Hello,

We sell workholding to toolrooms and small job shops. We want to add a vertical and horizontal collet indexer: a fixture for mills, drills and grinders that grips round bar in a 5C collet and turns it by equal steps, for flats, hexagons, keyways and flutes. It has to bolt down with its spindle lying or upright. We expect to sell 1,000 a year.

It must divide a turn into 2, 3, 4, 6, 8, 12 and 24, each position within 0.1 degree. Changing the division should take five minutes at most, at the machine. The operator has one hand free for indexing, and an eighth of a turn should take one movement. Clamping is by hand, with 200 N at most, and the work must stay clamped while it is indexed. The grip must hold 25 N m on 25 mm bar, and bar that varies by 0.02 mm must not need a new setting. With the spindle lying, 25 mm bar must pass right through.

It takes standard 5C collets (31.75 mm body, 10 degrees a side, 3.2 mm key groove, 1.238-20 thread) and chucks with a 2 1/4-8 thread. Tables have 12 mm T-slots with M10 bolts, and lying down it should line itself up on the slot. Centre height is 101.6 mm within 0.05, to match tailstocks in use.

Handles aside, keep it within 230 mm long, 130 wide and 225 high, and under 15 kg, as one person lifts it. No handle may touch the table in either position. It lives in coolant and chips, is oiled with a gun for M6 cone nipples, and owners must be able to take up spindle wear with hand tools.

It should cost us no more than 250 euros to make. We have a machine shop with grinding and heat treatment, and regular suppliers for castings, forgings, mouldings, sheet work, gears, springs, fasteners and plating.

Regards

**Design reasoning**

**What the cut and the hand ask for**

- Grip: 25 N m on 25 mm bar at friction 0.15 needs 25 / (0.15 × 0.0125) = 13.3 kN of squeeze. A 10 degree seat with friction 0.1 turns that into 13.3 × tan 15.7° = 3.75 kN of draw. I design for 5 kN, to leave room for bar that varies.
- Speed: the spindle only turns by hand, so its bearing needs stiffness and no speed rating.
- Divisions: 24 is the smallest number that all the wanted ones divide.

**The main choices**

| Question | Chosen | Weighed against it | Why that loses |
|---|---|---|---|
| Dividing | one circle of 24 holes, unwanted ones masked | loose plates; worm head | the closer covers the plate from behind, and must come off at each change; at 40:1 a worm takes five crank turns for an eighth |
| Bearing | hardened taper running in the iron body | taper roller bearings | for a 45 mm seat they are 75 across and cut into the index pin's bore, which starts 33 mm out; two bearings also work against the 250 euros |
| Closing | lever, cam sleeve and balls | handwheel on the draw tube | 3.75 kN × 4 mm of pitch and friction arm = 15 N m, or 300 N at the rim of a 100 mm wheel |
| Indexing | one lever for pin and spindle | pull-pin, and spindle turned by hand | takes two hands |
| Body | one iron casting | welded steel | needs a separate bearing bush, and many plates to cut and weld |

**Twenty-four holes that can be closed**

The holes lie on a 38 mm radius in a 100 mm plate. Each has a masking screw behind it. Driven home, its tip is flush with the plate's front and the pin slides over. Backed out 5.5 mm, it leaves the hole open for the pin's 4 mm. A ring behind the plate keeps the screws in.

Pin and holes share a taper of 9 degrees a side, which takes out the play between them. The pin has 0.02 mm of clearance in its bore, or 0.03 degree at 38 mm. The plate is a light drive fit on the spindle, so its key has no shake. Cutting torque puts 25 / 0.038 = 660 N sideways on the pin. At friction 0.1 the taper pushes back with 660 × tan 3.3° = 38 N, against 66 N of friction in the bore and 16 N of spring.

**A taper that can be taken up**

The journal tapers 1:4, from 58 to 44.25 mm over 55 mm. That is 7.1 degrees a side, steep enough to release itself. It bears at both ends, with an oil room between. The plate runs against a ground land behind the boss, and a retaining collar sets 0.01 mm of end play. There is 0.3 mm of take-up for wear.

**One lever, three motions**

Pushing the lever rearward presses a release rod. A pinion between rod and index pin reverses the motion and draws the pin about 4.9 mm, so it clears the plate by 0.9. Pressing the lever down turns a ratchet collar through 48 degrees. Its pawl picks up the spindle after about 1 degree, which leaves 47 for a step of 45. Meanwhile the lever slides off the rod, and the pin springs into the next open hole.

At the bottom of its stroke the lever stays 25 mm above the table, where ISO 13854 asks 25 for a finger but 100 for a hand. The hand's gap is missed and stays open: the lever must end its stroke higher, or a guard must keep hands from under it. A lever 16 mm longer would come 16 × sin 48° = 12 mm lower, and miss the finger's gap too. The price is about 12% more push at the tip, which is 134 mm out from the spindle's axis and not 150.

**Closing the collet inside the turning parts**

The handle swings a yoke, which slides a cam sleeve 13.4 mm. The sleeve presses 12 balls inward against a 30 degree thrust ring, and 1.5 mm of ball travel gives 0.87 mm of draw. The balls end under a level land, so the grip holds without the hand. The force stays within the spindle assembly, which can index while clamped.

Hand force at friction 0.1: the balls need 5 × tan 35.7° + 0.5 = 4.1 kN; the sleeve's slope and friction make that 4.1 × 0.164 = 0.67 kN; the lever brings it to 0.67 × 37 / 213 = about 120 N.

A disc spring gives an estimated 0.27 mm at 5 kN. Bar 0.02 mm smaller takes 0.01 / tan 10° = 0.057 mm of that, which leaves about 3.9 kN. The adjusting nut clicks in 36 steps of 0.035 mm.

**A body that stands on two faces**

The base has two 14 mm bolt slots and two 12 mm keys. For upright use, one bolt goes through a lug above the hood and one bears on a ledge inside the chip opening, 157 mm apart and in one T-slot. The hood is cored to an 8 mm wall to save mass. The closer ends inside the rear face, which keeps the length to 200 mm. The yoke's stem leans forward, so the handle rises from the table when upright.

The yoke's rear is milled back 2 mm where it nears the table, which leaves 3 mm when upright. Unmilled it would have 1 mm: 0.3 mm of wear take-up swings the ring 0.7 mm nearer (0.3 × 82 / 37, by the distances from the fulcrum), and casting tolerance can use up the rest. With the flat, 3 - 0.7 = 2.3 mm remains, and casting tolerance no longer counts.

**How the pieces are made**

| Pieces | Material | Process and what it asks |
|---|---|---|
| Body | cast iron | sand cast with cores, milled, ground, painted; draft from an upright parting |
| Ratchet collar, yoke | ductile iron | sand cast, machined, painted |
| Spindle, ball cage, release rod | 16MnCr5 | turned, case-hardened, ground; thread reliefs |
| Pinion | 16MnCr5 | turned, hobbed, case-hardened |
| Index plate | 31CrMoV9 | turned, all tapers milled in one set-up, nitrided, ground |
| Index pin, cam sleeve, thrust ring | 100Cr6 | turned, hardened, ground |
| Pawl | tool steel O1 | turned, hardened, ground |
| Masking screws | 23MnB4 | cold headed, thread rolled, hardened; 24,000 a year pay for the tools |
| Draw tube, handle, fulcrum screws | 42CrMo4 | turned |
| Collet key, disc spring | 42CrMo4 | turned, hardened |
| Nose and knurled rings, retaining collar, stop ring, adjusting nut, index lever | C45 | turned, some milled, blackened |
| Pinion cap | 11SMnPb30 | turned, blackened |
| Base keys | C45 | milled, hardened, ground |
| Nameplate | brass C260 | laser cut and engraved |
| Springs | spring steel | coiled |

Balls, dowels, plate key, cap and set screws, rest button, lock nut, rivets and nipple are bought in standard sizes.

**Order of assembly**

1. Stop pin, index pin and release rod go into the body. The pinion is timed between them; then come spring, plug, cap and nipple.
2. Lever and collar are joined and put on the spindle with collet key and pawl. The spindle enters from the front.
3. The plate, with its 24 screws, is driven on from behind. The retaining collar sets the play, and the knurled ring follows.
4. The closer is built as a unit with the yoke around it, and screwed to the spindle's tail. Fulcrum screws and handle follow.
5. Nose ring, base keys and nameplate finish it.

**Check against the brief**

| Target | Verdict |
|---|---|
| Seven divisions | met, 24 maskable holes |
| 0.1 degree | to be tested; pin clearance uses 0.03 |
| Division changed in 5 minutes | to be tested; up to 22 screws, 5.5 turns each |
| One hand, an eighth in one movement | met, 47 degrees |
| 25 N m, with bar varying 0.02 mm | to be tested; about 26 N m at the low end |
| 200 N at the handle | to be tested; about 120 N |
| Stays clamped while indexing | met, the level land reaches 3 mm past the balls' centres |
| 25 mm bar passes | met, 28 mm bore |
| 5C, chuck thread, T-slot | met, 31.75 mm bore, 10 degree seat, 3 mm key and 1.238-20 draw thread; 2 1/4-8 nose; 12 mm base keys, 14 mm slots for M10 |
| Centre height within 0.05 | 101.6 nominal; tolerance to be tested |
| 230 × 130 × 225 mm | met, 200 × 116 × 201, over plate, yoke ring and base keys |
| 15 kg | about 12 kg estimated; to be weighed |
| Handles off the table | met; index lever 25 mm clear, yoke ring 3 mm when upright and 2.3 after all wear take-up |
| Coolant and chips | to be tested |
| M6 nipple, wear take-up | met, M6 × 1 cone nipple; 0.3 mm of take-up by hex keys and hook spanner |
| 250 euros | not costed; the plain bearing, sand-cast body and headed screws serve it |

Trade-offs I accept, and points still open:

- Steps over 45 degrees take two to four strokes.
- There are no seals, only close fits, oil and the hood. If coolant or chips reach the journal in the test, seals must be added.
- Upright, the fixture must be clocked, and bar cannot pass through.
- The lower fulcrum screw is reached from under the base.
- Not accepted, but open: the index lever ends its stroke too near the table for a hand, and needs a higher end of stroke or a guard.
- Not accepted, but open: nothing stops a cut before the pin has dropped; the pin is hidden, and upright the index lever covers the release rod too. An indicator that shows the pin's position, or an interlock, has to be designed in before release. The nameplate's engraving, which isn't in the model yet, is also to tell the operator to try the lever before each cut: pressed along its stroke, but not toward the body, it must stop after about 1 degree.

design.py (build123d, millimetres) builds the pieces and their assembly, and ends with product, the parts list, where each made piece names the folder of its shop programs. Part 1 of 2:

FILE: design.py
from functools import cache
from math import acos, atan2, cos, degrees, hypot, pi, radians, sin, sqrt, tan

from build123d import *

# Stations run along the spindle from the body's front face. Pieces on the spindle's axis are drawn along z at their stations.

HEIGHT, PLAY, TIGHT, RELIEF_W = 101.6, 0.04, 0.02, 2.65  # centre height; running and press fits; thread reliefs
EDGE_BREAK = 0.4  # on cut edges that a hand meets

# Body
LENGTH, NEAR, FAR, EDGE_R, DRAFT = 138, -45, 54, 3, 1.2
BOSS_R, RIDGE_SIDE, RIDGE_TOP, BLEND_R = 45.5, -34, 50.5, 6
HOOD_R, ROOM_R, SHOULDER_FOOT, SHOULDER_TOP = 65, 57, 30, 58
WINDOW, WINDOW_TOP, SILL, FLOOR, WALL = 63, 150.5, 47, 33, 8
LUG_T, LUG_TOP, LUG_HALF, LUG_NEAR, LUG_FAR, LUG_KNEE, LUG_CROWN_R = 15.5, 196, 18, -41, 52, 171, 600
PAD_R, PAD_TOP = 14, 164
POCKET_NEAR, POCKET_FAR, POCKET_FLOOR, POCKET_TOP, POCKET_DEEP = -34, 45, 18, 52, 32
CHUTE_FRONT, CHUTE_REAR, CHUTE_TOP = 56, 88, 41  # chip opening in the floor
LEDGE, LEDGE_W, LEDGE_R, LEDGE_BOLT_Z = 89.5, 26, 10, 26  # upright, a second bolt in line with the lug's, or a strap, bears on this wall of the chip opening
REAR_POCKET, REAR_POCKET_HALF = 109, 19  # sinks the rear nut to the level of the front one, 34 under the yoke
SLOT_W, SLOT_IN, BOLT_SEAT_D, BOLT_SEAT_DEEP = 14, 13, 26, 1.5  # for the M10 bolts of a 12 T-slot; they also pass M12
KEY_W, KEY_L, KEY_H, KEYWAY_DEEP, KEY_STATIONS = 12, 19, 9, 4, (40, 103)  # for a 12 T-slot
KEY_SCREW_SEAT, KEY_TAP_DEEP, KEY_DRILL_DEEP = 4.5, 9.5, 12
RECESS_D, BEARING_L, JOURNAL_FRONT_D, TAPER = 103, 55, 58, 1 / 4  # the self-releasing taper seats, and takes the rearward thrust
JOURNAL_REAR_D = JOURNAL_FRONT_D - TAPER * BEARING_L
END_PLAY, TAKE_UP = 0.01, 0.3  # the retaining collar sets the play, and can draw the spindle this much deeper as it wears
THRUST_LAND_D, RECESS_FLOOR = 63, 54.5  # the masking screws pass outside the ground land
LABEL_L, LABEL_H, LABEL_T, LABEL_X, LABEL_Z, RIVET_PITCH, RIVET_D, RIVET_DEEP = 50, 22, 0.5, 34.5, 17, 43, 2, 6

# Spindle
NOSE, FLANGE_FRONT, FLANGE_REAR, FLANGE_D = -62, -31, -22, 72
NOSE_D, NOSE_PITCH, NOSE_ROOT_D, NOSE_THREAD_END, REGISTER = 57.15, 3.175, 52.5, -41.5, -35  # 2 1/4-8 UN chuck nose
NOSE_FACE_D = NOSE_ROOT_D - 2 * EDGE_BREAK  # the thread's lead-in runs out on the face, and leaves no square edge
COLLET_D, MOUTH_D, COLLET_ANGLE, TUBE_BORE_D = 31.75, 37.3, 10, 35.5  # 5C seat
CONE_END = NOSE + (MOUTH_D - COLLET_D) / 2 / tan(radians(COLLET_ANGLE))
COLLET_KEY_D, COLLET_KEY_AT, COLLET_KEY_TIP = 3, -5, 14.6  # enters the 3.2 groove of a 5C collet
COLLET_KEY_THREAD, COLLET_KEY_PITCH, COLLET_KEY_NECK_D, COLLET_KEY_SLOT = 5, 0.8, 3.8, 1  # a screw, changed through a hole in the ratchet collar
COLLET_KEY_SEAT, COLLET_KEY_NECK_END, COLLET_KEY_TOP, COLLET_KEY_TAP_END, ACCESS_D = 19.5, 23, 28.3, 21.5, 5.5
OIL_ROOM_FRONT, OIL_ROOM_REAR, JOURNAL_END = 24, 43, 54  # the journal bears at both ends, and holds oil between them
OIL_GROOVE_D, OIL_GROOVE_DEEP, OIL_GROOVE_END = 3, 0.8, -9  # leads oil over the front land to collar and pawl
RATCHET_D, RATCHET_W, TOOTH_FLANK, TOOTH_FLOOR = 58, 10, 7, 25.8
PLATE_BORE_D, PLATE_SEAT_END, TAIL_D, TAIL_PITCH, TAIL = 44, 68, 42, 1.5, 93  # the plate is a light drive fit, so that its key has no shake
PLATE_KEY_W, PLATE_KEY_H, PLATE_KEY_L, PLATE_KEY_SUNK, PLATE_KEY_AT = 6, 4, 14, 2.5, 63.5  # DIN 6885-3
NOSE_RING_D, NOSE_RING_FRONT, NOSE_RING_BEVEL, GRIP_GROOVE, GRIP_GROOVE_W = 68, -60.5, 2.5, -46, 3.5

# Index plate
PLATE_D, PLATE_FRONT, PLATE_REAR, HUB_RECESS_D, HUB_RECESS = 100, BEARING_L + END_PLAY / 2, 74, 61, 71
DIVISIONS, HOLE_R, HOLE_D, HOLE_L, MASK_D, MASK_PITCH, MASK_TAP_DEEP = 24, 38, 6, 6, 8, 1, 10.5
HOLE_MOUTH_D, PIN_ANGLE = 7.4, 9  # pin and holes have the same taper
HOLE_TAPER_L = (HOLE_MOUTH_D - HOLE_D) / 2 / tan(radians(PIN_ANGLE))
MARK_D, MARK_DEEP, MARK_AT, MARK_ANGLE = 2, 0.8, 62.5, 150  # zero mark on the rim
MASK_L, MASK_THREAD_L, MASK_TIP_D, MASK_NECK_D, MASK_SOCKET, MASK_LIFT, OPEN_EVERY = 18, 8, 5.8, 6.8, 4, 5.5, 3
RING_REAR, RING_LIP_D, RING_RELIEF_D, RING_SCREW_R, RING_SCREW_SUNK = 84, 81, 84.6, 45.7, 3.3
RING_LIP = PLATE_FRONT + MASK_L + MASK_LIFT
RING_SCREWS, RING_SCREW_START, RING_TAP_DEEP, RING_DRILL_DEEP = 6, 7.5, 7, 9
RETAINER_D, RETAINER_REAR, NOTCHES, NOTCH_W, NOTCH_DEEP, NOTCH_L = 60, 80, 4, 6, 3.5, 4  # set with the knurled ring slid back
LOCK_D, LOCK_L, LOCK_AT, LOCK_ANGLE = 4, 8, 76.5, 157.5  # a brass-tipped screw locks it on the thread

# Index pin and its release
PIN_D, PIN_BACK, PIN_SHOULDER, PIN_ENTERS, PIN_STEM_D, PIN_STROKE = 10, 28, 54.3, 4, 5, 5.8
PIN_FLAT_D, PIN_LEAD = 4.3, 0.5  # the lead-in rides over masked holes
VENT_D, VENT_DEEP = 3, 1  # a groove along the pin vents its spring's room
PLUG_D, PLUG_SEAT, PLUG_TAP_DEEP, PLUG_DRILL_DEEP = 12, 10.5, 13.5, 17
ROD_D, ROD_NOSE = 8, -5.8
MODULE, PINION_TEETH, BACKLASH, PINION_AT, PINION_W, STUB_D, STUB_UP, STUB_DOWN, OIL_D = 1, 18, 0.1, 38.5, 10, 8, 3.5, 5, 3
PITCH_R = MODULE * PINION_TEETH / 2
PINION_Y = MODULE - PIN_D / 2 - PITCH_R
ROD_Y = PINION_Y - PITCH_R + MODULE - ROD_D / 2
PIN_GAPS, ROD_GAPS = range(-1, 4), range(-3, 2)
PIN_Z = HEIGHT + HOLE_R
WELL_D, WELL_FLOOR = 22, PIN_Z - PINION_W / 2 - 0.1

# Pinion cap
CAP_D, CAP_T, CAP_SEAT, CAP_SEAT_D, CAP_SPIGOT, NIPPLE_THREAD = 28, 4, 154, 29, 9, 6  # for an M6 x 1 nipple
CAP_PAD_R, CAP_PAD_FAR, CAP_PAD_TOP = 17.5, 5, 156.5  # its pad runs straight on to the parting, so that it leaves the sand

# Ratchet collar and index lever
COLLAR_R, COLLAR_FRONT, COLLAR_REAR, COLLAR_SWING = 40.5, FLANGE_REAR + 0.05, -TAKE_UP, 48
EAR_REAR, EAR_NEAR, EAR_FAR, EAR_TOP, EAR_R = -6.8, -16, 35, 56, 18
FOOT_HALF, FOOT_LOW = 13, -43
LEVER_X, PIVOT_Y, LEVER_D, LEVER_L, LEVER_T, LEVER_FLAT_L, LEVER_RUN_OUT, LEVER_REST = -14, 7, 12, 141, 9, 42, 4, -4.5  # pressed right down, its tip leaves a finger's 25 above the table
LEVER_TAIL_R, LEVER_TIP_R = 4, 5
LEVER_SLOT_W, LEVER_SLOT_END, LEVER_SLOT_FLOOR = LEVER_T + 0.2, 17.5, -4.5
DOWEL_D, PIVOT_FOOT = 5, 30
PUSHER_D, PUSHER_H, PUSHER_SHANK_D, PUSHER_SHANK_L, PUSHER_SEAT = 6, 5, 4, 6, 5.25  # a hardened button in a blind hole; at rest it clears the rod by 0.3
LIMIT_D, LIMIT_HOLE_D, LIMIT_ARM = 3, 5.3, 13.5
ROCK = degrees((LIMIT_HOLE_D - LIMIT_D) / LIMIT_ARM)
LIMIT_X, LIMIT_Y = LEVER_X + LIMIT_ARM * sin(radians(LEVER_REST + ROCK / 2)), PIVOT_Y - LIMIT_ARM * cos(radians(LEVER_REST + ROCK / 2))
RETURN_HOLE_D, RETURN_DROP, RETURN_FLOOR, RETURN_SEAT = 5.2, 1, -1, -3  # seats of the lever's spring
PAWL_D, PAWL_L, PAWL_STEM_D, PAWL_STEM_L, PAWL_LEAN = 8, 11, 3.5, 4, -20
PAWL_OFFSET = TOOTH_FLANK + 0.5 + PAWL_D / 2
PAWL_PLUG_D, PAWL_PLUG_TOP, PAWL_PLUG_L, PAWL_TAP_END, PAWL_DRILL_END = 10, 54.5, 8, 44, 41.5
STOP_R, STOP_SLOT_W, STOP_SLOT_DEEP, STOP_PIN_OUT, STOP_HOLE_DEEP = 34.5, 6, 4, 3.5, 13

# Closer, clamped
BALLS, BALL_D, BALL_HOLE_D, BALL_AT, BALL_LIFT, CONE_ANGLE = 12, 7.94, 8.03, 100.5, 1.5, 30  # 5/16 in balls
CAGE_D, CAGE_FRONT, CAGE_REAR, CAGE_GUIDE_D, CAGE_CHAMBER_D = 52, RETAINER_REAR + 0.5, 123.5, 35.2, 46
CAGE_THREAD_END = TAIL - RELIEF_W  # the cage seats on the spindle's end, clear of the retaining collar
HOOK_D, HOOK_DEEP, HOOK_AT = 5, 2.5, 88  # for a pin hook spanner, DIN 1810 B
BALL_R = (CAGE_D - BALL_D) / 2
DRAW = BALL_LIFT * tan(radians(CONE_ANGLE))
SLEEVE_D, LAND_END, SQUEEZE_END, SQUEEZE_RISE, RAMP_END = 66, 103.5, 109, 0.35, 113
GROOVE_D, GROOVE_W = 59, 6.2
THRUST_D, THRUST_BORE, THRUST_REAR, TRACK_D, TRACK_DEEP = 45.6, 35.2, 107, 10, 0.6  # each ball runs in a track of the thrust ring
DISC_D, DISC_T, DISC_DISH = 45.2, 2.5, 0.5
STOP_RING_D, STOP_RING_T, STOP_THREAD_D, STOP_PITCH, STOP_SPIGOT, SPRING_ROOM_D, SPRING_SEAT = 60, 2.5, 48, 1, 7, 43, 124.5
TUBE_D, TUBE_FRONT, TUBE_REAR, TUBE_BORE, TUBE_FLANGE_D, TUBE_FLANGE_T = 34.9, 3, 137.3, 28, 42, 2
TUBE_FLANGE = THRUST_REAR + DISC_T + DISC_DISH
TUBE_STOP_D, TUBE_FLOAT = 36.5, 0.5  # pushed back, the tube's shoulder meets the stop ring, so the detent ball stays in the nut
TUBE_STOP = SPRING_SEAT - TUBE_FLOAT
DRAW_THREAD_D, DRAW_PITCH, DRAW_THREAD_END = 31.45, 1.27, 23  # 5C draw thread, 1.238-20
NUT_D, NUT_T, NUT_BORE, NUT_SCREW_D, NUT_SCREW_L, NUT_FLAT, NUT_FLAT_W = 64, 10, 33, 5, 12, 15.5, 6
NUT_FRONT, NUT_MIDDLE = TUBE_REAR - NUT_T, TUBE_REAR - NUT_T / 2
CLICKS, CLICK_R, CLICK_HOLE_D, DETENT_D, DETENT_DEEP = 36, 27, 3.2, 5, 9  # the nut's detent; the stop ring's holes also take a pin spanner, and oil for the balls
DETENT_AT = CAGE_REAR + STOP_RING_T + sqrt(DETENT_D**2 - CLICK_HOLE_D**2) / 2
DETENT_SEAT = DETENT_AT + 1.85

# Yoke and handle
YOKE_R, YOKE_T, YOKE_LEAD, YOKE_ARM, YOKE_BACK, YOKE_SWING = 44.5, 13, 8, 37, 6, 21
YOKE_CLEAR = 3  # stood upright and clamped, the yoke's milled flat lies this far above the table
STEM_CRANK, STEM_RISE = 20, 13  # forward and up: stood upright, the clamped grip stays 25 to 40 above the table
STEM_D, STEM_END, STEM_TAP_DEEP, STEM_DRILL_DEEP = 17, 60, 17.5, 21.5
STEM_ROOT = (-2.5, 7, 34), (2.5, 12, 26), (8.5, 15, 20), (15.5, 17.4, 17.6)  # distance from the ring's centre line, thickness, width
FULCRUM_X, FULCRUM_Y, FULCRUM_SEAT, FULCRUM_BOSS_TOP = 114, 36.5, 58, HEIGHT - 45
FULCRUM_THREAD, FULCRUM_PIN_D, FULCRUM_PIN_L, FULCRUM_HEAD_D, FULCRUM_HEAD_T, DRIVER_W, DRIVER_DEEP = 10, 7, 9, 14, 4, 2, 2
KNUCKLE_D, KNUCKLE_Z, KNUCKLE_FACE, KNUCKLE_SPOT_D, YOKE_PIN_D, YOKE_PIN_TIP = 18, 25, 31, 12, 6, 30.1
FULCRUM_SHOULDER = KNUCKLE_FACE + 0.2 - FULCRUM_SEAT
GROOVE_REAR = FULCRUM_X + YOKE_ARM * sin(radians(YOKE_BACK)) + GROOVE_W / 2
SLEEVE_FRONT = RETAINER_REAR + YOKE_ARM * (sin(radians(YOKE_BACK)) + sin(radians(YOKE_SWING - YOKE_BACK)))
HANDLE_THREAD, HANDLE_PITCH, HANDLE_STUD, HANDLE_THREAD_END = 12, 1.25, 15, 9  # the thread runs out, with no neck
HANDLE_ROOT, HANDLE_L, HANDLE_ROOT_D, HANDLE_END_D, HANDLE_BEVEL = 13, 118, 13, 15, 2.5
LOCK_NUT_AF, LOCK_NUT_T = 18, 6

# Coil springs: wire, outside diameter, active coils, free length, fitted length
PIN_SPRING = 0.9, 8.5, 7, 25, PIN_BACK - PLUG_SEAT
PAWL_SPRING = 0.6, 6.5, 5, 15, PAWL_PLUG_TOP - PAWL_PLUG_L - TOOTH_FLOOR - PAWL_L
LEVER_SPRING = 0.8, 4.5, 8, 15.7, 12.35
DRAW_SPRING = 2, 41.2, 2, 44, SPRING_SEAT - TUBE_FLANGE - TUBE_FLANGE_T
DETENT_SPRING = 0.6, 4.6, 4, 8.6, NUT_FRONT + DETENT_DEEP - DETENT_SEAT

BASE = (Align.CENTER, Align.CENTER, Align.MIN)
HANGING = (Align.CENTER, Align.CENTER, Align.MAX)
AXIS = Pos(0, 0, HEIGHT) * Plane.YZ.location
STEM = Pos(0, -YOKE_R, 0) * Rot(0, 0, -STEM_CRANK) * Rot(90 - STEM_RISE, 0, 0)


def outline(*corners):
    """A face through the corners (x, y), or (x, y, radius) where one is rounded."""
    with BuildSketch() as sketch:
        Polygon(*[c[:2] for c in corners], align=None)
        for x, y, radius in (c for c in corners if len(c) == 3):
            fillet(sketch.vertices().sort_by_distance((x, y, 0))[0], radius)
    return sketch.face()


def section(*corners):
    """The half section of a turned piece, from (diameter, station) corners."""
    return Plane.XZ * outline(*[(c[0] / 2, *c[1:]) for c in corners])


def ring_section(outer, inner, front, rear, bevel, lead_in=0):
    mouth = [(inner, front + lead_in)] * (lead_in > 0) + [(inner + 2 * lead_in, front)]
    return section(*mouth, (outer - 2 * bevel, front), (outer, front + bevel), (outer, rear - bevel), (outer - 2 * bevel, rear), (inner, rear))


def blind_hole(d, depth, tap=0, tap_depth=0):
    """The solid to cut away for a hole that goes down from z = 0 and ends in the drill's point."""
    mouth = [(tap, 0), (tap, -tap_depth), (d, -tap_depth)] if tap else [(d, 0)]
    return Solid.revolve(section((0, 0), *mouth, (d, -depth), (0, -depth - d / 2 / tan(radians(70)))), 360, Axis.Z)


def radial(station, angle, radius=0):
    """A place at that radius from the spindle's axis, with its z pointing outward."""
    return Pos(0, 0, station) * Rot(0, 0, angle) * Pos(radius, 0, 0) * Rot(0, 90, 0)


def tangent(point, radius, side):
    """Where a line from the point touches a circle about the origin."""
    angle = atan2(point[1], point[0]) + side * acos(radius / hypot(*point))
    return radius * cos(angle), radius * sin(angle)


@cache
def body_outside(rear=LENGTH):
    """The casting's outer form. It parts on the upright plane through the spindle."""
    lean, lug_top = tan(radians(DRAFT)), LUG_TOP - HEIGHT
    lug_shoulder = lug_top - LUG_HALF * lean
    with BuildPart() as lug:
        extrude(Plane(AXIS).offset(rear) * outline((LUG_NEAR, 30), (LUG_FAR, 30), (LUG_HALF, lug_shoulder, 5), (0, lug_top), (-LUG_HALF, lug_shoulder, 5),
                                                   (LUG_NEAR, LUG_KNEE - HEIGHT, 8)), 2 * LUG_T, (-1, 0, 0))
        with Locations((LENGTH - LUG_T + LUG_CROWN_R, 0, 0)):
            Cylinder(LUG_CROWN_R, LUG_TOP + 1, align=BASE, mode=Mode.INTERSECT)
        fillet([e for e in lug.faces().sort_by(Axis.X)[0].edges() if e.center().Z > HEIGHT + 31], EDGE_R)
    with BuildPart() as pad:
        root, tip = PAD_R + 2, FULCRUM_Y + PAD_R
        extrude(Pos(0, 0, HEIGHT) * outline((FULCRUM_X - root, 5), (FULCRUM_X + root, 5), (FULCRUM_X + PAD_R, tip, PAD_R - 1), (FULCRUM_X - PAD_R, tip, PAD_R - 1)), HOOD_R, (0, 0, 1))
        split(bisect_by=Plane((0, FULCRUM_Y, PAD_TOP), z_dir=(0, lean, 1)), keep=Keep.BOTTOM)
        fillet([e for e in pad.faces().sort_by(Axis.Z)[-1].edges() if e.center().Y > 6], EDGE_R)
    with BuildPart() as cap_pad:
        front, near = PINION_AT - CAP_PAD_R, PINION_Y - CAP_PAD_R
        extrude(Pos(0, 0, PIN_Z) * outline((front, near, CAP_PAD_R - 1), (front - 1, 0, 3), (front + 3, CAP_PAD_FAR, 4), (SHOULDER_TOP, CAP_PAD_FAR), (SHOULDER_TOP, near)), HOOD_R, (0, 0, 1))
        for side in (1, -1):
            split(bisect_by=Plane((0, 0, CAP_PAD_TOP), z_dir=(0, side * lean, 1)), keep=Keep.BOTTOM)
        fillet([e for e in cap_pad.edges() if min(v.Z for v in e.vertices()) > CAP_SEAT and abs(e.center().Y) + abs(e.tangent_at(0.5).Y) > 0.01], 1.5)
    with BuildPart() as outside:
        # Hood, and the spindle boss with its ridge blended into the hood's shoulder
        revolve(Pos(0, 0, HEIGHT) * outline((SHOULDER_FOOT, 0), (SHOULDER_FOOT, BOSS_R - 8), (SHOULDER_TOP, HOOD_R, 14), (rear, HOOD_R), (rear, 0)), Axis((0, 0, HEIGHT), (1, 0, 0)))
        crown, ridge_foot = (0, RIDGE_TOP), (RIDGE_SIDE, sqrt(BOSS_R**2 - RIDGE_SIDE**2))
        with BuildSketch(Plane(AXIS)) as boss:
            with BuildLine():
                Polyline(ridge_foot, (RIDGE_SIDE + 1, RIDGE_TOP + RIDGE_SIDE * lean), crown, tangent(crown, BOSS_R, -1))
                ThreePointArc(tangent(crown, BOSS_R, -1), (0, -BOSS_R), ridge_foot)
            make_face()
            for corner, radius in ((ridge_foot, 10), ((RIDGE_SIDE, RIDGE_TOP), 10), (crown, 5)):
                fillet(boss.vertices().sort_by_distance(corner)[0], radius)
        extrude(amount=WINDOW)
        fillet([e for e in outside.edges(Select.NEW) if e.center().X > SHOULDER_FOOT], BLEND_R)
        add(lug.part)
        fillet([e for e in outside.edges(Select.NEW) if e.center().X < LENGTH - 1], BLEND_R - 2)
        add(cap_pad.part)
        fillet(outside.edges(Select.NEW), 2)
        add(pad.part)
        # Base, and the flat side toward the handles
        extrude(Plane(AXIS) * outline((NEAR - 2, -HEIGHT), (FAR, -HEIGHT), (FAR, -25, 20), (BOSS_R - 8, 15), (NEAR - 2, 0)), rear, (1, 0, 0))
        split(bisect_by=Plane.XZ.offset(-NEAR), keep=Keep.BOTTOM)
        fillet([e for e in outside.faces().sort_by(Axis.X)[0].edges() if e.center().Z > 1], 2)
    return outside.part


@cache
def hood_room():
    """The cored room under the hood, with the window on the handle side, the chip opening and the rear bolt's pocket."""
    wall_y, lip_z = FAR - WALL, WINDOW_TOP - HEIGHT
    wall_top, lip = (wall_y, -sqrt(ROOM_R**2 - wall_y**2)), (-sqrt(ROOM_R**2 - lip_z**2), lip_z)
    sill, floor = SILL - HEIGHT, FLOOR - HEIGHT
    with BuildPart() as hollows:
        extrude(Pos(0, 0, -12) * outline((CHUTE_FRONT, POCKET_NEAR + 4, 5), (CHUTE_REAR, POCKET_NEAR + 4, 5), (CHUTE_REAR, wall_y - 7, 5), (CHUTE_FRONT, wall_y - 7, 5)), CHUTE_TOP + 12, (0, 0, 1))
        fillet(hollows.edges().group_by(Axis.Z)[-1], 4)
        half = REAR_POCKET_HALF
        extrude(Pos(0, 0, POCKET_FLOOR) * outline((REAR_POCKET, -half, 10), (LENGTH + 20, -half), (LENGTH + 20, half), (REAR_POCKET, half, 10)), FLOOR - POCKET_FLOOR + 2, (0, 0, 1))
        fillet([e for e in hollows.edges(Select.LAST).group_by(Axis.Z)[0] if e.center().X < LENGTH + 10], 2.5)
    with BuildPart() as room:
        with BuildSketch(Plane(AXIS).offset(WINDOW)) as shape:
            with BuildLine():
                Polyline(lip, (LUG_NEAR - 0.5, lip_z), (NEAR - 4, lip_z + 9), (NEAR - 20, lip_z + 8), (NEAR - 20, sill - 7), (NEAR - 4, sill - 8), (NEAR + 1.2, sill), (NEAR + WALL, sill),
                         (NEAR + WALL, floor), (wall_y, floor), wall_top)
                ThreePointArc(wall_top, (0, ROOM_R), lip)
            make_face()
            for corner, radius in (((LUG_NEAR, lip_z), 3), ((NEAR, sill), 3), ((NEAR + WALL, sill), 2), ((NEAR + WALL, floor), 5), ((wall_y, floor), 5), (wall_top, 10), (lip, 5)):
                fillet(shape.vertices().sort_by_distance(corner)[0], radius)
        extrude(amount=LENGTH - WINDOW + 20)
        fillet([e for e in room.edges().group_by(Axis.X)[0] if NEAR + WALL - 1 < e.center().Y], 2.5)
        extrude(outline((FULCRUM_X - 10, FULCRUM_Y - 10, 9), (FULCRUM_X + 10, FULCRUM_Y - 10, 9), (FULCRUM_X + 10, FAR), (FULCRUM_X - 10, FAR)), FULCRUM_BOSS_TOP, (0, 0, 1), mode=Mode.SUBTRACT)
        fillet([e for e in room.edges(Select.NEW) if e.center().Z < FULCRUM_BOSS_TOP - 1], 2.5)
        add(hollows.part)
    return room.part


@cache
def bolt_pocket():
    with BuildPart() as pocket:
        corners = (POCKET_NEAR, POCKET_FLOOR), (POCKET_FAR, POCKET_FLOOR), (POCKET_FAR, POCKET_TOP), (POCKET_NEAR, POCKET_TOP)
        extrude(Plane.YZ.offset(POCKET_DEEP) * outline(*[(*c, 5) for c in corners]), POCKET_DEEP + 25, (-1, 0, 0))
        fillet(pocket.edges().group_by(Axis.X)[-1], 4)
    return pocket.part


def make_body():
    with BuildPart() as body:
        add(body_outside())
        add([hood_room(), bolt_pocket()], mode=Mode.SUBTRACT)
        # Taper bearing, thrust land and the recess of the index plate
        with Locations(AXIS):
            add(Solid.revolve(section((0, 0), (JOURNAL_FRONT_D, 0), (JOURNAL_REAR_D, BEARING_L), (THRUST_LAND_D, BEARING_L), (THRUST_LAND_D, RECESS_FLOOR),
                                      (RECESS_D, RECESS_FLOOR), (RECESS_D, WINDOW + 1), (0, WINDOW + 1)), 360, Axis.Z), mode=Mode.SUBTRACT)
        # Bolt slots with their seats: front, rear and lug
        for place in (Pos(0, 0, POCKET_FLOOR - BOLT_SEAT_DEEP), Pos(LENGTH, 0, POCKET_FLOOR - BOLT_SEAT_DEEP), Plane((LENGTH - LUG_T + BOLT_SEAT_DEEP, 0, LUG_TOP), (0, 0, 1), (-1, 0, 0)).location):
            with BuildSketch(Plane(place)):
                SlotCenterToCenter(2 * SLOT_IN, SLOT_W)
            extrude(amount=-(POCKET_FLOOR if place.position.Z < HEIGHT else LUG_T), mode=Mode.SUBTRACT)
            with BuildSketch(Plane(place)):
                SlotCenterToCenter(2 * SLOT_IN, BOLT_SEAT_D)
            extrude(amount=5, mode=Mode.SUBTRACT)
        # Ledge and slot of the second upright bolt
        with BuildSketch():
            with Locations((LEDGE - LEDGE_R, 0)):
                SlotCenterToCenter(LEDGE_W, 2 * LEDGE_R, rotation=90)
        extrude(amount=FLOOR + 1, mode=Mode.SUBTRACT)
        with BuildSketch(Plane.YZ.offset(CHUTE_REAR)):
            SlotCenterPoint((0, FLOOR), (0, LEDGE_BOLT_Z), SLOT_W)
        extrude(amount=LENGTH - CHUTE_REAR, mode=Mode.SUBTRACT)
        with Locations((LENGTH / 2, 0, 0)):
            Box(LENGTH, KEY_W, KEYWAY_DEEP, align=BASE, mode=Mode.SUBTRACT)
        with Locations(*[Pos(x, 0, KEYWAY_DEEP) * Rot(180, 0, 0) for x in KEY_STATIONS]):
            add(blind_hole(3.3, KEY_DRILL_DEEP, 4, KEY_TAP_DEEP), mode=Mode.SUBTRACT)
        # Bores of index pin, release rod and stop pin
        with Locations(Pos(0, 0, PIN_Z) * Rot(0, 90, 0)):
            for d, depth in ((PIN_D, WINDOW), (PLUG_D - 1.8, PLUG_DRILL_DEEP), (PLUG_D, PLUG_TAP_DEEP)):
                Cylinder(d / 2, depth, align=BASE, mode=Mode.SUBTRACT)
        with Locations(Pos(0, ROD_Y, PIN_Z) * Rot(0, 90, 0)):
            Cylinder(ROD_D / 2, WINDOW, align=BASE, mode=Mode.SUBTRACT)
        with Locations(Pos(0, 0, HEIGHT - STOP_R) * Rot(0, -90, 0)):
            add(blind_hole(DOWEL_D - TIGHT / 2, STOP_HOLE_DEEP), mode=Mode.SUBTRACT)
        # Pinion well; its lower bearing leads the oil on to the journal
        for d, floor in ((CAP_SEAT_D, CAP_SEAT), (WELL_D, WELL_FLOOR), (STUB_D, HEIGHT)):
            with Locations((PINION_AT, PINION_Y, floor)):
                Cylinder(d / 2, HOOD_R, align=BASE, mode=Mode.SUBTRACT)
        # Fulcrum screws, in hood and floor
        for turn in (0, 180):
            with Locations(Pos(FULCRUM_X, FULCRUM_Y, HEIGHT) * Rot(turn, 0, 0)):
                Cylinder(FULCRUM_THREAD / 2, FULCRUM_SEAT, align=BASE, mode=Mode.SUBTRACT)
                with Locations((0, 0, FULCRUM_SEAT)):
                    Cylinder(FULCRUM_HEAD_D / 2 + 0.5, HEIGHT, align=BASE, mode=Mode.SUBTRACT)
        with Locations(*[Pos(LABEL_X + s * RIVET_PITCH / 2, NEAR, LABEL_Z) * Rot(90, 0, 0) for s in (-1, 1)]):
            add(blind_hole(RIVET_D, RIVET_DEEP), mode=Mode.SUBTRACT)
    return body.part


def journal_d(station):
    return JOURNAL_FRONT_D - TAPER * (station + END_PLAY / 2)


def journal_profile():
    """Ratchet, taper and plate seat. The taper runs out into the ratchet's diameter, so no shoulder keeps it from seating."""
    ratchet, seat = RATCHET_D - 2 * PLAY, PLATE_BORE_D + TIGHT / 2
    return [(ratchet, FLANGE_REAR), (ratchet, (journal_d(0) - ratchet) / TAPER), (journal_d(OIL_ROOM_FRONT), OIL_ROOM_FRONT), (journal_d(OIL_ROOM_REAR), OIL_ROOM_FRONT),
            (journal_d(OIL_ROOM_REAR), OIL_ROOM_REAR), (journal_d(JOURNAL_END), JOURNAL_END), (seat, JOURNAL_END + 0.5), (seat, PLATE_SEAT_END - 1), (seat - 0.5, PLATE_SEAT_END)]


def collet_mouth():
    """The broken edge between the spindle's face and the collet's cone."""
    d = MOUTH_D - 2 * EDGE_BREAK * tan(radians(COLLET_ANGLE))
    return (d, NOSE + EDGE_BREAK), (d + 2 * EDGE_BREAK, NOSE)


def oil_groove():
    """The ends of the groove's centre line."""
    return [Vector(0, (journal_d(station) + OIL_GROOVE_D) / 2 - OIL_GROOVE_DEEP, station) for station in (OIL_ROOM_FRONT + 2, OIL_GROOVE_END)]


def tooth_gaps():
    """The floors of the ratchet's gaps. They lie off centre, so that each has a steep side and a ramp."""
    return [place * Pos(TOOTH_FLANK + RATCHET_W / 2, TOOTH_FLOOR, LEVER_X) * Rot(-90, 0, 0) for place in PolarLocations(0, DIVISIONS, PAWL_LEAN)]


def make_spindle():
    root, (start, end) = TAIL_D - 2.4, oil_groove()
    with BuildPart() as spindle:
        revolve(section(*collet_mouth(), (NOSE_FACE_D, NOSE), (NOSE_D, NOSE + 4), (NOSE_D, NOSE_THREAD_END), (NOSE_ROOT_D, NOSE_THREAD_END),
                        (NOSE_ROOT_D, REGISTER), (NOSE_D, REGISTER), (NOSE_D, FLANGE_FRONT), (FLANGE_D - 2, FLANGE_FRONT), (FLANGE_D, FLANGE_FRONT + 1), (FLANGE_D, FLANGE_REAR),
                        *journal_profile(), (root, PLATE_SEAT_END), (root, HUB_RECESS), (TAIL_D, HUB_RECESS), (TAIL_D, TAIL - 1.2), (root, TAIL),
                        (TUBE_BORE_D, TAIL), (TUBE_BORE_D, 0), (COLLET_D, 0), (COLLET_D, CONE_END)), Axis.Z)
        with Locations(*tooth_gaps()):
            Cylinder(RATCHET_W / 2, RATCHET_W, align=BASE, mode=Mode.SUBTRACT)
        with BuildSketch(Plane((PLATE_BORE_D / 2 - PLATE_KEY_SUNK, 0, PLATE_KEY_AT), (0, 0, 1), (1, 0, 0))):
            SlotOverall(PLATE_KEY_L, PLATE_KEY_W)
        extrude(amount=PLATE_KEY_H, mode=Mode.SUBTRACT)
        for d, floor in ((COLLET_KEY_D + 0.2, 0), (COLLET_KEY_THREAD - COLLET_KEY_PITCH, COLLET_KEY_SEAT), (COLLET_KEY_THREAD, COLLET_KEY_TAP_END)):
            with Locations(radial(COLLET_KEY_AT, 0, floor)):
                Cylinder(d / 2, RATCHET_D, align=BASE, mode=Mode.SUBTRACT)
        with Locations(Plane(start, z_dir=end - start)):
            Cylinder(OIL_GROOVE_D / 2, (end - start).length, align=BASE, mode=Mode.SUBTRACT)
    return spindle.part


def collet_key_profile():
    return [(COLLET_KEY_D - 0.4, COLLET_KEY_TIP), (COLLET_KEY_D, COLLET_KEY_TIP + 0.2), (COLLET_KEY_D, COLLET_KEY_SEAT), (COLLET_KEY_NECK_D, COLLET_KEY_SEAT),
            (COLLET_KEY_NECK_D, COLLET_KEY_NECK_END - 0.6), (COLLET_KEY_THREAD, COLLET_KEY_NECK_END), (COLLET_KEY_THREAD, COLLET_KEY_TOP)]


def make_collet_key():
    with BuildPart() as key:
        revolve(section((0, COLLET_KEY_TIP), *collet_key_profile(), (0, COLLET_KEY_TOP)), Axis.Z)
        with Locations((0, 0, COLLET_KEY_TOP)):
            Box(2 * COLLET_KEY_THREAD, COLLET_KEY_SLOT, 1.5 * COLLET_KEY_SLOT, align=HANGING, mode=Mode.SUBTRACT)
    return key.part


def make_nose_ring():
    groove_d, groove_end = NOSE_RING_D - 3, GRIP_GROOVE + GRIP_GROOVE_W
    with BuildPart() as ring:
        revolve(section((NOSE_D, NOSE_RING_FRONT), (NOSE_RING_D - 2 * NOSE_RING_BEVEL, NOSE_RING_FRONT), (NOSE_RING_D, NOSE_RING_FRONT + NOSE_RING_BEVEL), (NOSE_RING_D, GRIP_GROOVE),
                        (groove_d, GRIP_GROOVE), (groove_d, groove_end), (NOSE_RING_D, groove_end), (NOSE_RING_D, FLANGE_FRONT - 1), (NOSE_RING_D - 2, FLANGE_FRONT),
                        (NOSE_D + 0.35, FLANGE_FRONT), (NOSE_D + 0.35, NOSE_THREAD_END), (NOSE_D, NOSE_THREAD_END)), Axis.Z)
        rims = ring.edges().filter_by(GeomType.CIRCLE)
        mouths = [rims.group_by(Axis.Z)[end].sort_by(SortBy.RADIUS)[0] for end in (0, -1)]
        chamfer([*mouths, *rims.group_by(SortBy.RADIUS)[-1].sort_by(Axis.Z)[1:3]], EDGE_BREAK)
    return ring.part


@cache
def collar_blank(rear=COLLAR_REAR):
    with BuildPart() as blank:
        with BuildSketch(Plane.XY.offset(COLLAR_FRONT)) as shape:
            Circle(COLLAR_R)
            add(outline((EAR_NEAR, 0), (EAR_FAR + 2, 0), (EAR_FAR, EAR_TOP, EAR_R), (EAR_NEAR, EAR_TOP - 3.5, 3)))
            add(outline((-FOOT_HALF, 0), (-FOOT_HALF, FOOT_LOW, 2), (FOOT_HALF, FOOT_LOW, 2), (FOOT_HALF, 0)))
            for corner, radius in (((EAR_NEAR, COLLAR_R - 3), 4), ((EAR_FAR + 2, 18), 4), ((-FOOT_HALF, 2 - COLLAR_R), 2.5), ((FOOT_HALF, 2 - COLLAR_R), 2.5)):
                fillet(shape.vertices().sort_by_distance(corner)[0], radius)
        extrude(amount=rear - COLLAR_FRONT, taper=DRAFT)
    return blank.part


def stop_slot_ends():
    """The angles of the slot's two centres; its ends meet the stop pin."""
    slack = degrees((STOP_SLOT_W - DOWEL_D) / 2 / STOP_R)
    return -90 - COLLAR_SWING + slack, -90 - slack


def make_collar():
    with BuildPart() as collar:
        add(collar_blank())
        with BuildSketch(Plane.XY.offset(EAR_REAR)):
            Rectangle(4 * COLLAR_R, 2 * COLLAR_R, align=(Align.CENTER, Align.MIN))
            Circle(COLLAR_R + 0.2, mode=Mode.SUBTRACT)
        extrude(amount=-EAR_REAR, mode=Mode.SUBTRACT)
        Cylinder(RATCHET_D / 2, 100, mode=Mode.SUBTRACT)
        low, high = HOLE_R - LEVER_SLOT_W / 2, HOLE_R + LEVER_SLOT_W / 2
        extrude(Pos(0, 0, LEVER_SLOT_FLOOR) * outline((-COLLAR_R, low), (LEVER_SLOT_END, low, 4.2), (LEVER_SLOT_END, high, 4.2), (-COLLAR_R, high)), 30, (0, 0, -1), mode=Mode.SUBTRACT)
        with Locations((0, HOLE_R - RETURN_DROP, RETURN_SEAT)):
            Cylinder(RETURN_HOLE_D / 2, 2, align=HANGING, mode=Mode.SUBTRACT)
        with BuildSketch(Plane.XY.offset(COLLAR_REAR)):
            start, end = stop_slot_ends()
            SlotArc(Edge.make_circle(STOP_R, start_angle=start, end_angle=end), STOP_SLOT_W)
        extrude(amount=-STOP_SLOT_DEEP, mode=Mode.SUBTRACT)
        for d, y, station in ((DOWEL_D, PIVOT_Y, LEVER_X), (LIMIT_D, LIMIT_Y, LIMIT_X)):
            with Locations(Pos(y, 0, station) * Rot(-90, 0, 0)):
                Cylinder((d - TIGHT) / 2, 2 * EAR_TOP, align=BASE, mode=Mode.SUBTRACT)
        for d, floor in ((PAWL_D, 0), (PAWL_PLUG_D - 1.5, PAWL_DRILL_END), (PAWL_PLUG_D, PAWL_TAP_END)):
            with Locations(Rot(0, 0, PAWL_LEAN) * Pos(PAWL_OFFSET, floor, LEVER_X) * Rot(-90, 0, 0)):
                Cylinder(d / 2, EAR_TOP, align=BASE, mode=Mode.SUBTRACT)
        with Locations(radial(COLLET_KEY_AT, 0)):
            Cylinder(ACCESS_D / 2, EAR_TOP, align=BASE, mode=Mode.SUBTRACT)
    return collar.part


def make_pawl():
    d = PAWL_D - PLAY
    with BuildPart() as pawl:
        revolve(section((0, 0), (d, 0), (d, PAWL_L), (PAWL_STEM_D, PAWL_L, 0.8), (PAWL_STEM_D, PAWL_L + PAWL_STEM_L), (0, PAWL_L + PAWL_STEM_L)), Axis.Z)
    return pawl.part


def make_lever():
    """Drawn about its pivot, with the grip toward -y."""
    r = LEVER_D / 2
    with BuildPart() as lever:
        revolve(outline((0, r), (r, r, LEVER_TAIL_R), (r, -LEVER_L, LEVER_TIP_R), (0, -LEVER_L)), Axis.Y)
        with BuildSketch(Plane.YZ):
            with GridLocations(0, LEVER_T + 2 * LEVER_D, 1, 2):
                RectangleRounded(2 * LEVER_FLAT_L, 2 * LEVER_D, LEVER_RUN_OUT)
        extrude(amount=r, both=True, mode=Mode.SUBTRACT)
        Hole((DOWEL_D + 0.03) / 2)
        with Locations((0, -LIMIT_ARM)):
            Hole(LIMIT_HOLE_D / 2)
        with Locations(Pos(PUSHER_SEAT, ROD_Y - PIVOT_Y) * Rot(0, 90, 0)):
            Cylinder((PUSHER_D + 0.5) / 2, r, align=BASE, mode=Mode.SUBTRACT)
            add(blind_hole(PUSHER_SHANK_D - TIGHT, PUSHER_SHANK_L + 1), mode=Mode.SUBTRACT)
        with Locations(Pos(RETURN_FLOOR, -PIVOT_Y, -RETURN_DROP) * Rot(0, 90, 0)):
            Cylinder(RETURN_HOLE_D / 2, LEVER_D, align=BASE, mode=Mode.SUBTRACT)
    return lever.part


def rack_gaps(d, side, gaps):
    """Tooth gaps across a round rod, on its +x or -x side."""
    pitch_line, slope, half = d / 2 - MODULE, tan(radians(20)), (pi * MODULE + BACKLASH) / 4 + BACKLASH / 4
    corners = [(side * (pitch_line + h), s * (half + h * slope)) for h, s in ((-1.25 * MODULE, -1), (1.2 * MODULE, -1), (1.2 * MODULE, 1), (-1.25 * MODULE, 1))]
    return [Plane.XZ * Pos(0, PINION_AT + k * pi * MODULE) * outline(*corners) for k in gaps]


def taper_d(station):
    """The taper of the index pin and its holes."""
    return HOLE_MOUTH_D - 2 * (station - PLATE_FRONT) * tan(radians(PIN_ANGLE))


def index_pin_profile():
    d, tip, back = PIN_D - PLAY / 2, PLATE_FRONT + PIN_ENTERS, PLUG_SEAT + PIN_STROKE
    return [(0, tip), (PIN_FLAT_D, tip), (taper_d(tip - PIN_LEAD), tip - PIN_LEAD), (taper_d(PIN_SHOULDER), PIN_SHOULDER), (d - 0.6, PIN_SHOULDER), (d, PIN_SHOULDER - 0.3),
            (d, PIN_BACK), (PIN_STEM_D, PIN_BACK, 0.8), (PIN_STEM_D, back), (0, back)]


def make_index_pin():
    with BuildPart() as pin:
        revolve(section(*index_pin_profile()), Axis.Z)
        extrude(rack_gaps(PIN_D, -1, PIN_GAPS), PIN_D, both=True, mode=Mode.SUBTRACT)
        with Locations((0, (PIN_D + VENT_D) / 2 - VENT_DEEP)):
            Cylinder(VENT_D / 2, PLATE_FRONT, align=BASE, mode=Mode.SUBTRACT)
    return pin.part


def release_rod_profile():
    d, end = ROD_D - PLAY, RECESS_FLOOR - PIN_STROKE
    return [(0, ROD_NOSE), (d - 2, ROD_NOSE), (d, ROD_NOSE + 1), (d, end - 0.5), (d - 1, end), (0, end)]


def make_release_rod():
    with BuildPart() as rod:
        revolve(section(*release_rod_profile()), Axis.Z)
        extrude(rack_gaps(ROD_D, 1, ROD_GAPS), ROD_D, both=True, mode=Mode.SUBTRACT)
    return rod.part


def make_pinion():
    base, tip, root = PITCH_R * cos(radians(20)), PITCH_R + MODULE, PITCH_R - 1.25 * MODULE
    involute = lambda r: tan(acos(base / r)) - acos(base / r)
    half = lambda r: (pi * MODULE / 2 - BACKLASH) / (2 * PITCH_R) + involute(PITCH_R) - involute(r)
    flank = [(r * cos(half(r)), r * sin(half(r))) for r in (base + (tip - base) * k / 4 for k in range(5))]
    with BuildSketch() as tooth:
        with BuildLine():
            Line((0, 0), flank[0])
            Spline(*flank)
            RadiusArc(flank[-1], (tip, 0), tip)
            mirror(about=Plane.XZ)
        make_face()
    with BuildPart() as pinion:
        with BuildSketch():
            Circle(root)
            with PolarLocations(0, PINION_TEETH):
                add(tooth.sketch)
        extrude(amount=PINION_W / 2, both=True)
        with Locations((0, 0, -PINION_W / 2 - STUB_DOWN)):
            Cylinder((STUB_D - PLAY) / 2, STUB_DOWN + PINION_W + STUB_UP, align=BASE)
        Hole(OIL_D / 2)
    return pinion.part


def make_pinion_cap():
    spigot, ceiling = WELL_D + 2 * TIGHT, STUB_UP - CAP_SPIGOT
    with BuildPart() as cap:
        revolve(section((NIPPLE_THREAD, CAP_T), (CAP_D - 2, CAP_T), (CAP_D, CAP_T - 1), (CAP_D, 0), (spigot, 0), (spigot, 1 - CAP_SPIGOT), (spigot - 0.8, -CAP_SPIGOT),
                        (STUB_D, -CAP_SPIGOT), (STUB_D, ceiling), (NIPPLE_THREAD, ceiling)), Axis.Z)
    return cap.part


def make_index_plate():
    with BuildPart() as plate:
        revolve(ring_section(PLATE_D, PLATE_BORE_D, PLATE_FRONT, PLATE_REAR, 0.5, 0.5), Axis.Z)
        with Locations((0, 0, PLATE_REAR)):
            Hole(HUB_RECESS_D / 2, PLATE_REAR - HUB_RECESS)
            with PolarLocations(HOLE_R, DIVISIONS):
                Hole(HOLE_D / 2)
                Hole((MASK_D - MASK_PITCH) / 2, PLATE_REAR - PLATE_FRONT - HOLE_L)
                Hole(MASK_D / 2, MASK_TAP_DEEP)
            with PolarLocations(RING_SCREW_R, RING_SCREWS, RING_SCREW_START):
                add(blind_hole(2.5, RING_DRILL_DEEP, 3, RING_TAP_DEEP), mode=Mode.SUBTRACT)
        with Locations((0, 0, PLATE_FRONT)):
            with PolarLocations(HOLE_R, DIVISIONS):
                Cone(HOLE_MOUTH_D / 2, HOLE_D / 2, HOLE_TAPER_L, align=BASE, mode=Mode.SUBTRACT)
        with Locations(radial(MARK_AT, MARK_ANGLE, PLATE_D / 2)):
            add(blind_hole(MARK_D, MARK_DEEP), mode=Mode.SUBTRACT)
        Box(PLATE_BORE_D / 2 + PLATE_KEY_H - PLATE_KEY_SUNK + 0.2, PLATE_KEY_W, PLATE_REAR, align=(Align.MIN, Align.CENTER, Align.MIN), mode=Mode.SUBTRACT)
    return plate.part


def make_masking_screw():
    start = MASK_L - MASK_THREAD_L
    with BuildPart() as screw:
        revolve(section((0, 0), (MASK_TIP_D - 0.4, 0), (MASK_TIP_D, 0.2), (MASK_TIP_D, HOLE_L), (MASK_NECK_D, HOLE_L), (MASK_NECK_D, start), (MASK_D, start), (MASK_D, MASK_L), (0, MASK_L)), Axis.Z)
        with BuildSketch(Plane.XY.offset(MASK_L)):
            RegularPolygon(MASK_SOCKET / 2, 6, major_radius=False)
        extrude(amount=-MASK_SOCKET, mode=Mode.SUBTRACT)
    return screw.part


def make_knurled_ring():
    with BuildPart() as ring:
        revolve(ring_section(PLATE_D, RING_LIP_D, PLATE_REAR, RING_REAR, 0.5), Axis.Z)
        Cylinder(RING_RELIEF_D / 2, RING_LIP, align=BASE, mode=Mode.SUBTRACT)
        with Locations((0, 0, RING_REAR)):
            with PolarLocations(RING_SCREW_R, RING_SCREWS, RING_SCREW_START):
                CounterBoreHole(3.4 / 2, 3, RING_SCREW_SUNK)
    return ring.part


def make_retaining_collar():
    with BuildPart() as retainer:
        revolve(ring_section(RETAINER_D, TAIL_D, HUB_RECESS, RETAINER_REAR, 0.5), Axis.Z)
        with BuildSketch(Plane.XY.offset(RETAINER_REAR)):
            with PolarLocations(RETAINER_D / 2, NOTCHES):
                SlotOverall(2 * NOTCH_DEEP, NOTCH_W)
        extrude(amount=-NOTCH_L, mode=Mode.SUBTRACT)
        with Locations(radial(LOCK_AT, LOCK_ANGLE)):
            Cylinder(LOCK_D / 2, RETAINER_D, align=BASE, mode=Mode.SUBTRACT)
    return retainer.part


def make_ball_cage():
    d, relief, thread_start = CAGE_D - PLAY, TAIL_D + 0.6, CAGE_REAR - STOP_SPIGOT - 1
    with BuildPart() as cage:
        revolve(section((TAIL_D, CAGE_FRONT), (d, CAGE_FRONT), (d, CAGE_REAR - 0.5), (d - 1, CAGE_REAR), (STOP_THREAD_D, CAGE_REAR), (STOP_THREAD_D, thread_start),
                        (STOP_THREAD_D + 0.4, thread_start), (STOP_THREAD_D + 0.4, thread_start - 2), (CAGE_CHAMBER_D, thread_start - 2), (CAGE_CHAMBER_D, BALL_AT), (CAGE_GUIDE_D, BALL_AT),
                        (CAGE_GUIDE_D, TAIL), (relief, TAIL), (relief, CAGE_THREAD_END), (TAIL_D, CAGE_THREAD_END)), Axis.Z)
        with Locations(*[radial(BALL_AT, 360 * k / BALLS, 12) for k in range(BALLS)]):
            Cylinder(BALL_HOLE_D / 2, CAGE_D, align=BASE, mode=Mode.SUBTRACT)
        with Locations(*[radial(HOOK_AT, angle, CAGE_D / 2) for angle in (0, 180)]):
            add(blind_hole(HOOK_D, HOOK_DEEP), mode=Mode.SUBTRACT)
    return cage.part


def sleeve_bore():
    """Level land, slow squeeze ramp, quick take-up ramp, and the room in which the balls are free."""
    free = CAGE_D + 2 * BALL_LIFT
    return [(free, CAGE_REAR), (free, RAMP_END), (CAGE_D + 2 * SQUEEZE_RISE, SQUEEZE_END), (CAGE_D, LAND_END), (CAGE_D, SLEEVE_FRONT)]


def make_cam_sleeve():
    with BuildPart() as sleeve:
        revolve(section(*sleeve_bore(), (SLEEVE_D - 2, SLEEVE_FRONT), (SLEEVE_D, SLEEVE_FRONT + 1), (SLEEVE_D, CAGE_REAR - 0.5), (SLEEVE_D - 1, CAGE_REAR)), Axis.Z)
        revolve(section((GROOVE_D, GROOVE_REAR), (SLEEVE_D, GROOVE_REAR), (SLEEVE_D, GROOVE_REAR - GROOVE_W), (GROOVE_D, GROOVE_REAR - GROOVE_W)), Axis.Z, mode=Mode.SUBTRACT)
    return sleeve.part


def cone_station(d):
    """The thrust ring's cone. The floors of its tracks lie TRACK_DEEP under it."""
    return BALL_AT + (BALL_D / 2 - TRACK_DEEP) / cos(radians(CONE_ANGLE)) + (d / 2 - BALL_R) * tan(radians(CONE_ANGLE))


def track():
    """The centre line of one track: its z runs outward along the cone, from beside the clamped ball."""
    return Pos(BALL_R, 0, BALL_AT) * Rot(0, 90 - CONE_ANGLE, 0) * Pos((TRACK_D - BALL_D) / 2, 0, 0)


def make_thrust_ring():
    land = THRUST_BORE + 1
    with BuildPart() as ring:
        revolve(section((THRUST_BORE, cone_station(land)), (land, cone_station(land)), (THRUST_D, cone_station(THRUST_D)), (THRUST_D, THRUST_REAR), (THRUST_BORE, THRUST_REAR)), Axis.Z)
        with Locations(*[place * track() for place in PolarLocations(0, BALLS)]):
            Cylinder(TRACK_D / 2, TRACK_D, mode=Mode.SUBTRACT)
    return ring.part


def make_disc_spring():
    with BuildPart() as disc:
        revolve(section((THRUST_BORE, THRUST_REAR + DISC_DISH), (DISC_D, THRUST_REAR), (DISC_D, THRUST_REAR + DISC_T), (THRUST_BORE, TUBE_FLANGE)), Axis.Z)
    return disc.part


def make_draw_tube():
    seat, relief, flange_rear = NUT_BORE - PLAY, DRAW_THREAD_D + 0.35, TUBE_FLANGE + TUBE_FLANGE_T
    with BuildPart() as tube:
        revolve(section((DRAW_THREAD_D, TUBE_FRONT), (TUBE_D - 1, TUBE_FRONT), (TUBE_D, TUBE_FRONT + 0.5), (TUBE_D, TUBE_FLANGE), (TUBE_FLANGE_D, TUBE_FLANGE),
                        (TUBE_FLANGE_D, flange_rear), (TUBE_STOP_D, flange_rear), (TUBE_STOP_D, TUBE_STOP), (TUBE_D, TUBE_STOP),
                        (TUBE_D, NUT_FRONT), (seat, NUT_FRONT), (seat, TUBE_REAR - 0.5), (seat - 1, TUBE_REAR),
                        (TUBE_BORE, TUBE_REAR), (TUBE_BORE, DRAW_THREAD_END + RELIEF_W), (relief, DRAW_THREAD_END + RELIEF_W), (relief, DRAW_THREAD_END), (DRAW_THREAD_D, DRAW_THREAD_END)), Axis.Z)
        with Locations(radial(NUT_MIDDLE, 180, NUT_FLAT)):
            Box(NUT_FLAT_W, TUBE_D, TUBE_D, align=BASE, mode=Mode.SUBTRACT)
    return tube.part

def make_stop_ring():
    rear, front, root = CAGE_REAR + STOP_RING_T, CAGE_REAR - STOP_SPIGOT, STOP_THREAD_D - 1.6
    with BuildPart() as ring:
        revolve(section((SPRING_ROOM_D, front), (root, front), (STOP_THREAD_D, front + 0.8), (STOP_THREAD_D, CAGE_REAR - 2), (root, CAGE_REAR - 2), (root, CAGE_REAR), (STOP_RING_D, CAGE_REAR),
                        (STOP_RING_D, rear - 0.5), (STOP_RING_D - 1, rear), (TUBE_BORE_D, rear), (TUBE_BORE_D, SPRING_SEAT), (SPRING_ROOM_D, SPRING_SEAT)), Axis.Z)
        with Locations((0, 0, rear)):
            with PolarLocations(CLICK_R, CLICKS):
                Hole(CLICK_HOLE_D / 2, STOP_RING_T)
    return ring.part


def make_adjusting_nut():
    with BuildPart() as nut:
        revolve(ring_section(NUT_D, NUT_BORE, NUT_FRONT, TUBE_REAR, 1, 0.3), Axis.Z)
        chamfer(nut.faces().sort_by(Axis.Z)[-1].inner_wires()[0].edges(), EDGE_BREAK)
        with Locations((CLICK_R, 0, NUT_FRONT)):
            Cylinder((DETENT_D + 0.1) / 2, DETENT_DEEP, align=BASE, mode=Mode.SUBTRACT)
        with Locations(radial(NUT_MIDDLE, 180, NUT_D / 2)):
            CounterSinkHole(NUT_SCREW_D / 2, NUT_SCREW_D / 2 + EDGE_BREAK, NUT_D / 2, 90)
    return nut.part


@cache
def yoke_blank():
    """Drawn about the ring's centre, its axis along x and its stem toward -y."""
    with BuildPart() as blank:
        with BuildSketch():
            with Locations((0, YOKE_R)):
                RectangleRounded(YOKE_T, YOKE_T, YOKE_T / 2 - 0.5)
        revolve(axis=Axis.X)
        for station, thick, wide in STEM_ROOT:
            with BuildSketch(Plane(STEM).offset(station)):
                Ellipse(thick / 2, wide / 2)
        loft()
        with Locations(STEM * Pos(0, 0, STEM_END)):
            Cylinder(STEM_D / 2, STEM_END - STEM_ROOT[-1][0] + 2, align=HANGING)
        knuckle = section((0, -8), (KNUCKLE_D - 1, -8, 6), (KNUCKLE_D, 0), (KNUCKLE_D - 1, YOKE_LEAD + 8, 3), (0, YOKE_LEAD + 8))
        pin_lug = section((0, 0), (YOKE_T - 1, 0), (YOKE_T - 1.6, YOKE_LEAD + 6, 3), (0, YOKE_LEAD + 6))
        for y, z, lug in ((YOKE_ARM, KNUCKLE_Z, knuckle), (0, YOKE_R, pin_lug)):
            with Locations(*[Pos(0, y, side * z) * Rot(0, -90, 0) for side in (1, -1)]):
                add(Solid.revolve(lug, 360, Axis.Z))
    return blank.part
